We build vacuum grippers for robots and sell them under our own brand. We need a small flat vacuum suction cup with its threaded connection, which customers also buy as a spare.

1. It lifts dry sheet metal, glass and cardboard. It must carry 0.74 kg hanging at -60 kPa with a safety factor of 2, and hold 19 N straight and 8.5 N along the work at -90 kPa.
2. It must stay together under a straight pull of 38 N, for when sheets stick.
3. It must also seal on domes and tubes down to 20 mm radius. Thin sheet must not be drawn up into it.
4. Flat work may rise at most 2 mm as it is gripped.
5. It must fit both of our holders: G1/8 ports (ISO 228-1, 8 mm deep, no countersink, 16 mm flat face) and hollow M5 male studs 5 mm long.
6. Cups sit at 25 mm centres. The lip may stand at most 12 mm below a G1/8 port's face, or 18 mm below an M5 holder's face.
7. One unit weighs at most 4 g, since a gripper carries dozens.
8. Supply is -20 to -90 kPa. The air way must pass as much as a 2 mm bore, and grains of 0.6 mm or more must not reach the ejector.
9. It works from -10 to 100 °C, in air with ozone from welding and drives. The work is often painted afterwards, so no silicone.
10. What wears must be renewed by hand at the line.
11. We need 100,000 a year. It is a middle-priced product, but what wears is bought again and again and must be cheap.
12. The maker has die casting, stamping, turning, milling, plastic and rubber moulding, surface treatment and assembly, with the usual suppliers of castings, springs, seals and standard parts.

---

**What the loads ask of the lip**

1. **A 22 mm lip.** 0.74 kg with a factor of 2 is 0.74 × 9.81 × 2 = 14.5 N. At -60 kPa that needs 14.5 / 0.06 = 242 mm², a sealed circle of 17.6 mm. 19 N at -90 kPa needs 211 mm², or 16.4 mm. An 18 mm lip would have the area only if it sealed at its very edge. I take 22 mm, which has 380 mm² at the rim. The lip spreads to about 22.5 mm under load, and 25 mm centres still leave a gap.

2. **A flat land with two sealing places.** The underside is flat from 17 to 22 mm. On flat work the seal can lie anywhere on this land. On domed work its inner edge, the heel, seals. I size for 18 mm radius, a tenth tighter than asked. Such a dome rises 18 - √(18² - 8.5²) = 2.1 mm inside the heel. Sealing it at the 22 mm rim would mean 3.75 mm of rise and a much deeper cup. The skirt is about 1.3 to 1.5 mm thick from its root to the heel, then thins to a rim of 0.25 mm. A much thinner skirt would be drawn inward under load.

**Stopping the work without shutting off the vacuum**

3. **Eight cleats on a dished floor.** A smooth floor would lie on the work and cut the lip off from the suction hole. A deep open floor would let thin sheet in and let the work rise too far. So eight radial cleats, 2 mm wide and 0.4 mm high, carry the work, and the gaps between them carry the vacuum. Their faces lie on the same 18 mm ball that touches the heel, so a dome reaches the heel no later than the cleats. Their outer ends stand 0.6 mm above the lip plane. With the give of the rubber I expect the travel to end at about 1.2 mm.

**Holding rubber on metal, yet letting it go**

4. **A head in a pocket, not a bond.** Rubber bonded to the metal would hold best, but every worn lip would then scrap a machined part. Instead the fitting has a 6.3 mm stem with an 8.5 mm head, which snaps into a pocket of 8.8 mm. A bead of 5.7 mm in the rubber throat is stretched by 10% on the stem and seals, so there is no O-ring and no glue. The stem is 3.5 mm long and the rubber on it 3.2 mm, which leaves 0.3 mm behind the head for the throat to spring in.

5. **A stiff ring round the neck.** At 38 N the flat back of the head presses with 38 / 20 = 1.9 MPa, enough to make soft rubber flow outward and slip off. To pass the head, the neck at the groove would have to swell from about 12.7 to 14.0 mm outside, since rubber keeps its volume. A ring with a 12.4 mm bore prevents that, so the rubber can only give lengthways, which takes more force. It spans heights 4 to 6 mm above the lip, and the pocket's roof lies at 4.8 mm, so it surrounds the rubber that carries the pull. It is glass-filled polyamide, light and, at about 3 GPa when hot, stiff enough: 1.9 MPa inside it gives 1.9 × 6.2 / 0.8 = 15 MPa and widens it by only 0.06 mm.

**A fitting with no room for a spanner**

6. **Aluminium 6061-T6.** The fitting has about 0.63 cm³ of metal: 1.7 g in aluminium, but 5.4 g in brass, which breaks the mass limit alone. A moulded plastic fitting would fail at the stem when tightened (see 7).

7. **A hex socket from below.** Flats on the flange would need a thicker flange, and a spanner has little swing between flanges 10 mm apart. So a 4 mm key goes in through the cup's suction hole, 7 mm across before its edge is rounded and 7.3 mm after. The weakest section is the stem at the socket's recess, 6.3 mm outside and 4.7 mm inside. At 3 N m its shear is 3000 × 3.15 / 107 = 88 MPa, against a yield in shear of roughly 140 MPa. That is the limit for the G1/8 thread; the M5 is tightened more gently. The side load of 8.5 N, at most 6.5 mm below this section, adds only 8.5 × 6.5 / 17 = 3 MPa of bending.

8. **Both threads in one stud.** The G1/8 thread is outside, on a stud 6 mm long, with the M5 inside it, 5 mm of full thread deep. The flange is 15 mm across and 1.5 mm thick, and its top face is the stop in a port. Ports have no countersink, so the outer thread ends in a relief of 8.4 mm, which clears the port's 8.566 mm crests and lets the flange seat. A parallel thread doesn't seal by itself: sealant or a face washer goes in at the holder.

9. **A mesh behind the socket.** A bought stainless disc, 4 mm across with 0.5 mm openings, is pressed into a 3.9 mm seat. Suction pushes it on to its shoulder. The key stops on the recess floor, 0.3 mm short of it. Inside its rim the mesh has 9.1 mm², of which the wires cover 4.2, so 4.9 mm² is open; a 2 mm bore has 3.1 mm².

**The rubber**

10. **Chloroprene, 50 Shore A.** Silicone would take the heat but is barred by the paint. Nitrile resists oil better, but ozone cracks it, and the work is dry.

**Making 100,000 a year**

- **Cup:** moulded and cured in a shut tool, with two split inserts for the neck groove. It is stripped warm off the core: the 8.8 mm pocket form passes the 7.3 mm hole with a stretch of about a fifth. Parting lines stay off the sealing land and the bead. The corners in the groove and the pocket are rounded 0.2 mm, where the rubber would tear.
- **Ring:** injection moulded in a two-plate tool. It is the same both ways up, so it can't be fitted wrongly.
- **Fitting:** turned from 16 mm bar in two set-ups, broached into the recess, tumbled and anodised black. Both G1/8 diameters are 0.06 mm under nominal, which leaves room for the coat.
- **Mesh filter:** bought.

**Assembly and service**

1. Wet the cup's upper collar and squeeze it through a split funnel into the ring. This comes first, while the throat is empty and can give.
2. Press the mesh into the fitting through the socket.
3. Set the cup on a domed anvil, wet the spigot with the drying fluid, and push it in with a twist until the flange touches the rubber.
4. Let it dry, then test for leaks and pull on a smooth plate at -60 kPa.
5. Screw the unit to its holder with the key. Later, peel the worn cup off and push on a new one that already has its ring, with the fluid and the twist of step 3, and let it dry. The fluid can catch fire, so keep welding, sparks and flames away until it is dry, here and in step 3. The fitting stays in place.

There are no cables or hoses; the air runs through the fitting into the holder.

**Check against the brief**

- **0.74 kg and 19 N:** to be tested. I estimate 14.7 N at -60 kPa and 19.5 N at -90 kPa, so the margins are thin. If the seal falls back to the heel, flat work misses the factor of 2 as domes do.
- **8.5 N along the work:** to be tested. It needs friction of 8.5 / 19 = 0.45.
- **38 N pull:** to be tested. I estimate 39 to 42 N dry, but only about 25 N while soap or oil is on the spigot. A new cup must dry before hard use. In place of soap the spigot is wetted with water and isopropyl alcohol, which dries off without a film; its drying time in the throat and the push it takes are to be tested. A larger head would hold better but be harder to push on. Hot rubber is softer, so the pull must be tested at 100 °C too; if it falls short of 38 N, the head must grow.
- **Domes and tubes:** to be tested. Sealed at the 17 mm heel, the cup holds at most 227 × 0.06 = 13.6 N at -60 kPa, so 0.74 kg of domed work has a factor of 1.9, not 2. This stays open: the heel must grow to at least 17.6 mm. At 20 mm radius the top of a dome starts only 0.4 mm below the fitting's tip, and may touch it under load; the tip then needs cross slots, which aren't in the model yet. Tubes are the weak spot: at 18 mm radius the lip may stay about 0.4 mm open under a 10 N push, and needs good air flow to draw shut. The gap at 20 mm must be worked out, and the skirt made more supple if it stays open.
- **Thin sheet:** to be tested on the thinnest stock.
- **Rise of 2 mm at most:** to be tested; 1.2 mm expected.
- **Both holders:** met for threads and seats (6 mm stud in 8 mm, 15 mm flange on 16 mm, 5 mm of M5); the seal needs sealant or a washer at the holder, which isn't part of the unit.
- **Spacing:** to be tested with the lip's spread; the free gap is 3 mm.
- **Height:** met, 9.5 mm of 12 below a G1/8 face and 15.5 mm of 18 below an M5 face.
- **Mass:** met, 3.2 g of 4.
- **Air way:** met in the fitting, 4.9 mm² against 3.1; between squeezed cleats, and on domes that may close the fitting's tip, to be tested.
- **Grains:** met, 0.5 mm openings against 0.6 mm grains.
- **Heat and ozone:** materials chosen for them; the rubber's lasting set at 100 °C and the stretched throat in ozone are to be tested. Near -10 °C chloroprene slowly crystallises and stiffens, so a grade that resists this must be specified.
- **No silicone:** met in the materials; mould release, drying fluid and sealant must be free of it too.
- **Renewal by hand:** to be tested. I expect a push of 26 to 34 N, soaped; with the drying fluid it is still open, and a dry straight push may not catch.
- **Cost and volume:** not costed. Only the moulded cup and ring are replaced. Their price, and the cavities for 100,000 a year plus spares, must be worked out.

The test of the drying time holds up the release, because a freshly fitted cup could pull off. So does the heel, until it gives the factor of 2.

design.py (build123d, millimetres) builds the pieces and their assembly, and ends with product, the parts list, where each made piece names the folder of its shop programs. Its other words: bodies: what moves as one, the first standing still; joins: how the copies of a body hold; joints: a tree, each at 0 in the pose drawn; holds_by: the pair that keeps a setting, or hand, or load; order: each copy with the way it comes from, and how far; show: about six seconds of the product at work; flexes: a piece that bends as the hinge; part_of: the larger machine; yearly: how many are made in a year; spec: the ratings, loads, sizes and flows of such a product; tools: tool points with their payload.

FILE: design.py
"""Flat vacuum suction cup, 22 mm across the lip, on a G1/8 male and M5 female fitting with a mesh filter."""

import math

from build123d import *


# ---- Cup: chloroprene, 50 Shore A; heights from the lip plane
LIP_D = 22.0
CUP_H = 8.0
NECK_D = 14.5
SKIRT_H = 2.5
RING_Z = 4.0  # lower flank of the ring's groove
THROAT_D = 6.0  # centre hole in the flat top, under the flange
BEAD_D = 5.7  # sealing bead in the throat, stretched by 10% over the fitting's stem
BEAD_TOP, BEAD_H = 6.9, 1.0
POCKET_PLAY = 0.3  # on diameter round the head, and behind it, so that the throat can spring in there
POCKET_H = 1.2  # of its straight wall
SUCTION_D = 7.0  # where the pocket opens in the floor, clear of the head's nose
LIP_EDGE = 0.25  # a rim of this height in place of a feather edge
LIP_LAND = 2.5  # flat sealing land under the rim; the skirt over it keeps the lip spread under load, and its heel seals on curved work
WORK_R = 18.0  # least radius of the work: a ball of this size meets the land's heel all round, no later than the cleats
TRAVEL = 1.2  # the cup sinks so far on flat work at full vacuum, with the give of its cleats and neck
FLOOR_D = 14.0  # dished centre of the underside
CLEATS = 8
CLEAT_W = 2.0
CLEAT_H = 0.4
CLEAT_FROM = 4.4  # radius of a cleat's inner end
CLEAT_Z = 0.6  # height of its outer end, which meets flat work first
RUBBER_R = 0.2  # inside blends
GRIP = 0.2  # on diameter, of the groove in the ring

# ---- Reinforcement ring: glass-filled polyamide, for the cup's 110 C
RING_D = 14.0
RING_H = 2.0
RING_BORE = 12.4
RING_EDGE = 0.1
RING_LEAD = 0.3  # lead-in at both ends of the bore

# ---- Fitting; heights from the flange's underside
FLANGE_D = 15.0
FLANGE_H = 1.5
FLANGE_CHAMFER = 0.5
STUD_H = 6.0
STUD_CHAMFER = 0.75
G_MAJOR, G_MINOR, G_PITCH, G_ANGLE = 9.728, 8.566, 0.907, 55  # G1/8 to ISO 228-1
G_PLAY = 0.06  # off both diameters: the middle of class A, with room for the anodic coat
G_FLAT = G_PITCH / 6  # root and crest are flat where the standard rounds them
RELIEF_D, RELIEF_W = 8.4, 0.8  # the thread ends in a relief that clears the port's crests, so that the flange seats
G_RUNOUT = 0.65  # the groove's middle ends in the relief, so far above the flange, to clear the insert
G_CLOCK = 120
M5_D, M5_PITCH, M5_DRILL = 5.0, 0.8, 4.2  # M5 to ISO 261; tapped, and drawn plain at its major diameter
SINK_D = 5.6  # 90 degree countersink
M5_DEPTH = 5.0  # of full thread
TAP_LEAD, TAP_ROOM = 2 * M5_PITCH, 1.5 * M5_PITCH  # past the full thread, and drilled under the tap's tip
DRILL_POINT = 140
AIR_D = 3.5  # air way through the shoulder that the mesh lies against
STEM_D = 6.3  # spigot in the cup's throat
STEM_H = 3.5  # so long that the ring surrounds the rubber behind the head, also under load
HEAD_D = 8.5
HEAD_H = 2.2
HEAD_LAND = 0.3
HEAD_EDGE = 0.2  # rounded edge that spares the rubber
NOSE_R = 4.0  # lead-in that flattens as the throat gets tighter
TIP_D = 5.6  # passes the cup's bead freely
HEX_AF = 4.05  # socket for a 4 mm key to ISO 2936; it bears a tightening torque of 3 N m
HEX_DEPTH, HEX_PILOT = 3.7, 4.1
HEX_LEAD = 0.25
RECESS_D, RECESS_W = 4.7, 0.5  # the broach runs out in it and the chips fall free; its floor stops the key short of the mesh
SEAT_D = 3.9  # bored seat behind the socket, which squeezes the folded rim of the mesh filter
SEAT_DEPTH = 0.7
SEAT_LEAD = 0.2  # from the pilot's diameter

# ---- Mesh filter: woven stainless cloth in a folded rim, bought
# It goes in through the socket and stays there while the key works; it is blown clean from the thread's end
MESH_D = 4.0
MESH_H = 0.4
MESH_OPEN_D = 3.4  # inside the rim
WIRE_D = 0.2
WIRE_PITCH = 0.7

# ---- Worked out
HEEL_D = LIP_D - 2 * LIP_LAND
WORK_Z = -math.sqrt(WORK_R**2 - (HEEL_D / 2) ** 2)  # centre of that ball, and of the floor's dish
DISH_R = WORK_R + CLEAT_H
CLEAT_TO = math.sqrt(WORK_R**2 - (CLEAT_Z - WORK_Z) ** 2)
POCKET_D = HEAD_D + POCKET_PLAY
POCKET_TOP = CUP_H - STEM_H + POCKET_PLAY
GROOVE_D = RING_BORE + GRIP
TOP_Z = FLANGE_H + STUD_H
TIP_Z = -STEM_H - HEAD_H
STUD_D = G_MAJOR - G_PLAY
STUD_CORE_D = G_MINOR - G_PLAY
G_SLOPE = math.tan(math.radians(G_ANGLE / 2))
RELIEF_H = RELIEF_W + (STUD_D - RELIEF_D) / 2 * G_SLOPE  # at the crests: its upper side is a flank of the thread
TAP_Z = TOP_Z - M5_DEPTH - TAP_LEAD
DRILL_Z = TAP_Z - TAP_ROOM
POINT_SLOPE = 1 / math.tan(math.radians(DRILL_POINT / 2))
HEX_Z = TIP_Z + HEX_DEPTH
RECESS_Z = HEX_Z + RECESS_W
SEAT_Z = RECESS_Z + SEAT_DEPTH
G_END = FLANGE_H + G_RUNOUT
G_TURNS = math.ceil((TOP_Z - G_END) / G_PITCH) + 1


def floor_z(d):
    """Height of the cup's dished floor at the diameter d."""
    return WORK_Z + math.sqrt(DISH_R**2 - (d / 2) ** 2)


def cleats():
    # The work rests on them, and the gaps between them carry the vacuum to the lip; their faces follow the dish
    with BuildPart() as pads:
        with BuildSketch(Plane.XY.offset(CLEAT_Z)):
            with PolarLocations((CLEAT_FROM + CLEAT_TO) / 2, CLEATS):
                SlotOverall(CLEAT_TO - CLEAT_FROM, CLEAT_W)
        extrude(amount=floor_z(SUCTION_D) - CLEAT_Z)
        with Locations(Location((0, 0, WORK_Z), (0, 0, 180 / CLEATS))):
            Sphere(WORK_R, mode=Mode.SUBTRACT)
    return pads.part


def make_cup():
    with BuildPart() as cup:
        with BuildSketch(Plane.XZ) as section:
            with BuildLine():
                inside = Polyline(
                    (THROAT_D / 2, BEAD_TOP - BEAD_H),
                    (THROAT_D / 2, POCKET_TOP),
                    (POCKET_D / 2, POCKET_TOP),
                    (POCKET_D / 2, POCKET_TOP - POCKET_H),
                    (SUCTION_D / 2, floor_z(SUCTION_D)),
                )
                outside = Polyline(
                    (FLOOR_D / 2, floor_z(FLOOR_D)),
                    (HEEL_D / 2, 0),
                    (LIP_D / 2, 0),
                    (LIP_D / 2, LIP_EDGE),
                    (NECK_D / 2, SKIRT_H),
                    (NECK_D / 2, RING_Z),
                    (GROOVE_D / 2, RING_Z),
                    (GROOVE_D / 2, RING_Z + RING_H),
                    (NECK_D / 2, RING_Z + RING_H),
                    (NECK_D / 2, CUP_H),
                    (THROAT_D / 2, CUP_H),
                    (THROAT_D / 2, BEAD_TOP),
                )
                RadiusArc(inside @ 1, outside @ 0, DISH_R)  # floor
                ThreePointArc(outside @ 1, (BEAD_D / 2, BEAD_TOP - BEAD_H / 2), inside @ 0)  # bead
            make_face()
            # Blends in the groove and the pocket, where the rubber would tear
            corners = section.vertices().filter_by_position(Axis.X, 0, GROOVE_D / 2 + RUBBER_R)
            fillet(corners.filter_by(lambda v: v.Y < POCKET_TOP + RUBBER_R or v.X > POCKET_D / 2), RUBBER_R)
        revolve(axis=Axis.Z)
        add(cleats())
    return cup.part


def make_ring():
    with BuildPart() as ring:
        with BuildSketch(Plane.XZ) as section:
            with Locations((RING_BORE / 2, 0)):
                Rectangle((RING_D - RING_BORE) / 2, RING_H, align=Align.MIN)
            fillet(section.vertices().group_by(Axis.X)[0], RING_LEAD)
            fillet(section.vertices().group_by(Axis.X)[-1], RING_EDGE)
        revolve(axis=Axis.Z)
    return ring.part


def thread_turn():
    """One turn of the G1/8 thread's groove, rising from the relief."""
    over = 0.05  # past the crests
    half = G_FLAT / 2 + ((G_MAJOR - G_MINOR) / 2 + over) * G_SLOPE
    with BuildPart() as turn:
        with BuildLine() as path:
            Helix(G_PITCH, G_PITCH, STUD_D / 2, center=(0, 0, G_END))
        with BuildSketch(Plane.XZ):
            Polygon((STUD_CORE_D / 2, G_END - G_FLAT / 2), (STUD_D / 2 + over, G_END - half), (STUD_D / 2 + over, G_END + half), (STUD_CORE_D / 2, G_END + G_FLAT / 2), align=None)
        sweep(path=path.line, is_frenet=True)
    return turn.part


def make_fitting():
    groove = thread_turn()
    with BuildPart() as fitting:
        # Spigot, flange, relief and stud
        with BuildSketch(Plane.XZ) as section:
            with BuildLine():
                outline = Polyline(
                    (HEAD_D / 2, -STEM_H - HEAD_LAND),
                    (HEAD_D / 2, -STEM_H),
                    (STEM_D / 2, -STEM_H),
                    (STEM_D / 2, 0),
                    (FLANGE_D / 2, 0),
                    (FLANGE_D / 2, FLANGE_H - FLANGE_CHAMFER),
                    (FLANGE_D / 2 - FLANGE_CHAMFER, FLANGE_H),
                    (RELIEF_D / 2, FLANGE_H),
                    (RELIEF_D / 2, FLANGE_H + RELIEF_W),
                    (STUD_D / 2, FLANGE_H + RELIEF_H),
                    (STUD_D / 2, TOP_Z - STUD_CHAMFER),
                    (STUD_D / 2 - STUD_CHAMFER, TOP_Z),
                    (0, TOP_Z),
                    (0, TIP_Z),
                    (TIP_D / 2, TIP_Z),
                )
                RadiusArc(outline @ 0, outline @ 1, NOSE_R)  # nose
            make_face()
            fillet(section.vertices().sort_by_distance((HEAD_D / 2, -STEM_H))[0], HEAD_EDGE)
        revolve(axis=Axis.Z)
        # G1/8 thread, right-handed
        with Locations(*[(0, 0, k * G_PITCH) for k in range(G_TURNS)]):
            add(groove, mode=Mode.SUBTRACT)
        # Air way: pilot of the socket, recess, seat of the mesh, shoulder, tap drill, M5 thread, countersink
        with BuildSketch(Plane.XZ):
            Polygon(
                (0, TIP_Z),
                (HEX_PILOT / 2 + HEX_LEAD, TIP_Z),
                (HEX_PILOT / 2, TIP_Z + HEX_LEAD),
                (HEX_PILOT / 2, HEX_Z),
                (RECESS_D / 2, HEX_Z),
                (RECESS_D / 2, RECESS_Z),
                (HEX_PILOT / 2, RECESS_Z),
                (SEAT_D / 2, RECESS_Z + SEAT_LEAD),
                (SEAT_D / 2, SEAT_Z),
                (AIR_D / 2, SEAT_Z),
                (AIR_D / 2, DRILL_Z - (M5_DRILL - AIR_D) / 2 * POINT_SLOPE),
                (M5_DRILL / 2, DRILL_Z),
                (M5_DRILL / 2, TAP_Z),
                (M5_D / 2, TAP_Z),
                (M5_D / 2, TOP_Z - (SINK_D - M5_D) / 2),
                (SINK_D / 2, TOP_Z),
                (0, TOP_Z),
                align=None,
            )
        revolve(axis=Axis.Z, mode=Mode.SUBTRACT)
        # Hex socket, broached through into the recess
        with BuildSketch(Plane.XY.offset(TIP_Z)):
            RegularPolygon(HEX_AF / 2, 6, major_radius=False)
        extrude(amount=HEX_DEPTH, mode=Mode.SUBTRACT)
    return fitting.part


def make_mesh_filter():
    wires = int(MESH_OPEN_D / WIRE_PITCH)
    with BuildPart() as mesh:
        # Cloth; the woven wires are drawn as a flat grid
        with BuildSketch(Plane.XY.offset((MESH_H - WIRE_D) / 2)):
            with GridLocations(WIRE_PITCH, 0, wires, 1):
                Rectangle(WIRE_D, MESH_D)
            with GridLocations(0, WIRE_PITCH, 1, wires):
                Rectangle(MESH_D, WIRE_D)
            Circle((MESH_D + MESH_OPEN_D) / 4, mode=Mode.INTERSECT)
        extrude(amount=WIRE_D)
        # Rim
        with BuildSketch():
            Circle(MESH_D / 2)
            Circle(MESH_OPEN_D / 2, mode=Mode.SUBTRACT)
        extrude(amount=MESH_H)
    return mesh.part


if __name__ == "__main__":
    assembly = Compound(children=[
        Location((0, 0, 0)) * make_cup(),  # Cup-1
        Location((0, 0, RING_Z)) * make_ring(),  # Ring-1
        Location((0, 0, CUP_H), (0, 0, G_CLOCK)) * make_fitting(),  # Fitting-1
        Location((0, 0, CUP_H + SEAT_Z - MESH_H)) * make_mesh_filter(),  # Mesh filter-1
    ])

# No motor, cable or board: the supply is vacuum of -20 to -90 kPa from an ejector on the robot, through the fitting's bore.
product = {
    "name": "Flat vacuum suction cup with G1/8 male and M5 female fitting",
    "yearly": 100000,
    "part_of": "vacuum gripper of a robot",
    "pieces": {
        "Cup": {"folder": "cup", "material": "rubber CR", "finish": "#303032 rubber"},
        "Ring": {"folder": "ring", "material": "PA6-GF30", "finish": "#d4dc24 plastic"},
        "Fitting": {"folder": "fitting", "material": "aluminium 6061-T6", "finish": "#141416 anodised", "threads": [
            {"male": True, "d": G_MAJOR, "pitch": G_PITCH, "from": [0, 0, TOP_Z], "to": [0, 0, FLANGE_H + RELIEF_W]},
            {"male": False, "d": M5_D, "pitch": M5_PITCH, "from": [0, 0, TOP_Z], "to": [0, 0, TOP_Z - M5_DEPTH]},
        ]},
        "Mesh filter": {"bought": "rimmed filter disc 4 x 0.4, woven stainless mesh 0.5", "material": "stainless steel 304", "finish": "stainless steel", "grams": 0.02},
    },
    # Only the cup's lip stays on the work; its rubber neck goes with the ring and the fitting
    "bodies": {"lip": ["Cup-1"], "neck": ["Ring-1", "Fitting-1", "Mesh filter-1"]},
    # In both snaps it is the rubber that gives, and it is drawn as moulded, before it is stretched and squeezed
    "joins": [["Ring-1", "Cup-1", "snap"], ["Fitting-1", "Cup-1", "snap"], ["Mesh filter-1", "Fitting-1", "press"]],
    # The vacuum flattens the skirt until the cleats meet the work, and then squeezes them by some tenths; vented, the rubber springs back.
    "joints": [
        {"name": "compression", "type": "slide", "on": "lip", "moves": "neck", "at": [0, 0, TRAVEL / 2], "axis": [0, 0, -1],
         "range": [0, TRAVEL], "flexes": "Cup-1", "holds_by": "load"},
    ],
    "order": [
        {"put": ["Cup-1"]},
        {"put": ["Ring-1"], "from": [0, 0, 1], "travel": CUP_H},  # over the wetted upper collar, which a split funnel squeezes ahead of it
        {"group": "fitting", "steps": [{"put": ["Fitting-1"]}, {"put": ["Mesh filter-1"], "from": [0, 0, -1], "travel": CUP_H}]},
        {"put": ["@fitting"], "from": [0, 0, 1], "travel": CUP_H},  # soaped and with a twist, with the cup on a domed anvil
    ],
    "tools": [{"on": "Cup-1", "at": [0, 0, 0], "payload_kg": 0.74}],  # 14.5 N at -60 kPa, with a safety factor of 2
    "show": 2 * [
        {"move": {"compression": TRAVEL / 4}, "seconds": 0.6},
        {"move": {"compression": TRAVEL}, "seconds": 0.6},
        {"move": {"compression": TRAVEL}, "seconds": 1.0},
        {"move": {"compression": 0}, "seconds": 0.8},
    ],
    "spec": {
        "size": [LIP_D, LIP_D, CUP_H + TOP_Z],
        "grams": 3.2,
        "mates": [["Fitting-1", "G1/8"], ["Fitting-1", "M5"]],
        # The mesh's 0.5 mm openings add up to about 5 mm2, more than a bore of 2 mm has.
        "flows": [{"of": "air", "bar": -0.9, "in": [0, 0, TRAVEL + CLEAT_H], "out": [0, 0, CUP_H + TOP_Z - 1], "bore": 2}],
        "loads": [
            {"on": "Cup-1", "newtons": 19, "way": [0, 0, -1], "at": [0, 0, TRAVEL]},  # holding force at -90 kPa
            {"on": "Cup-1", "newtons": 8.5, "way": [1, 0, 0], "at": [0, 0, TRAVEL]},  # along the work
        ],
    },
}
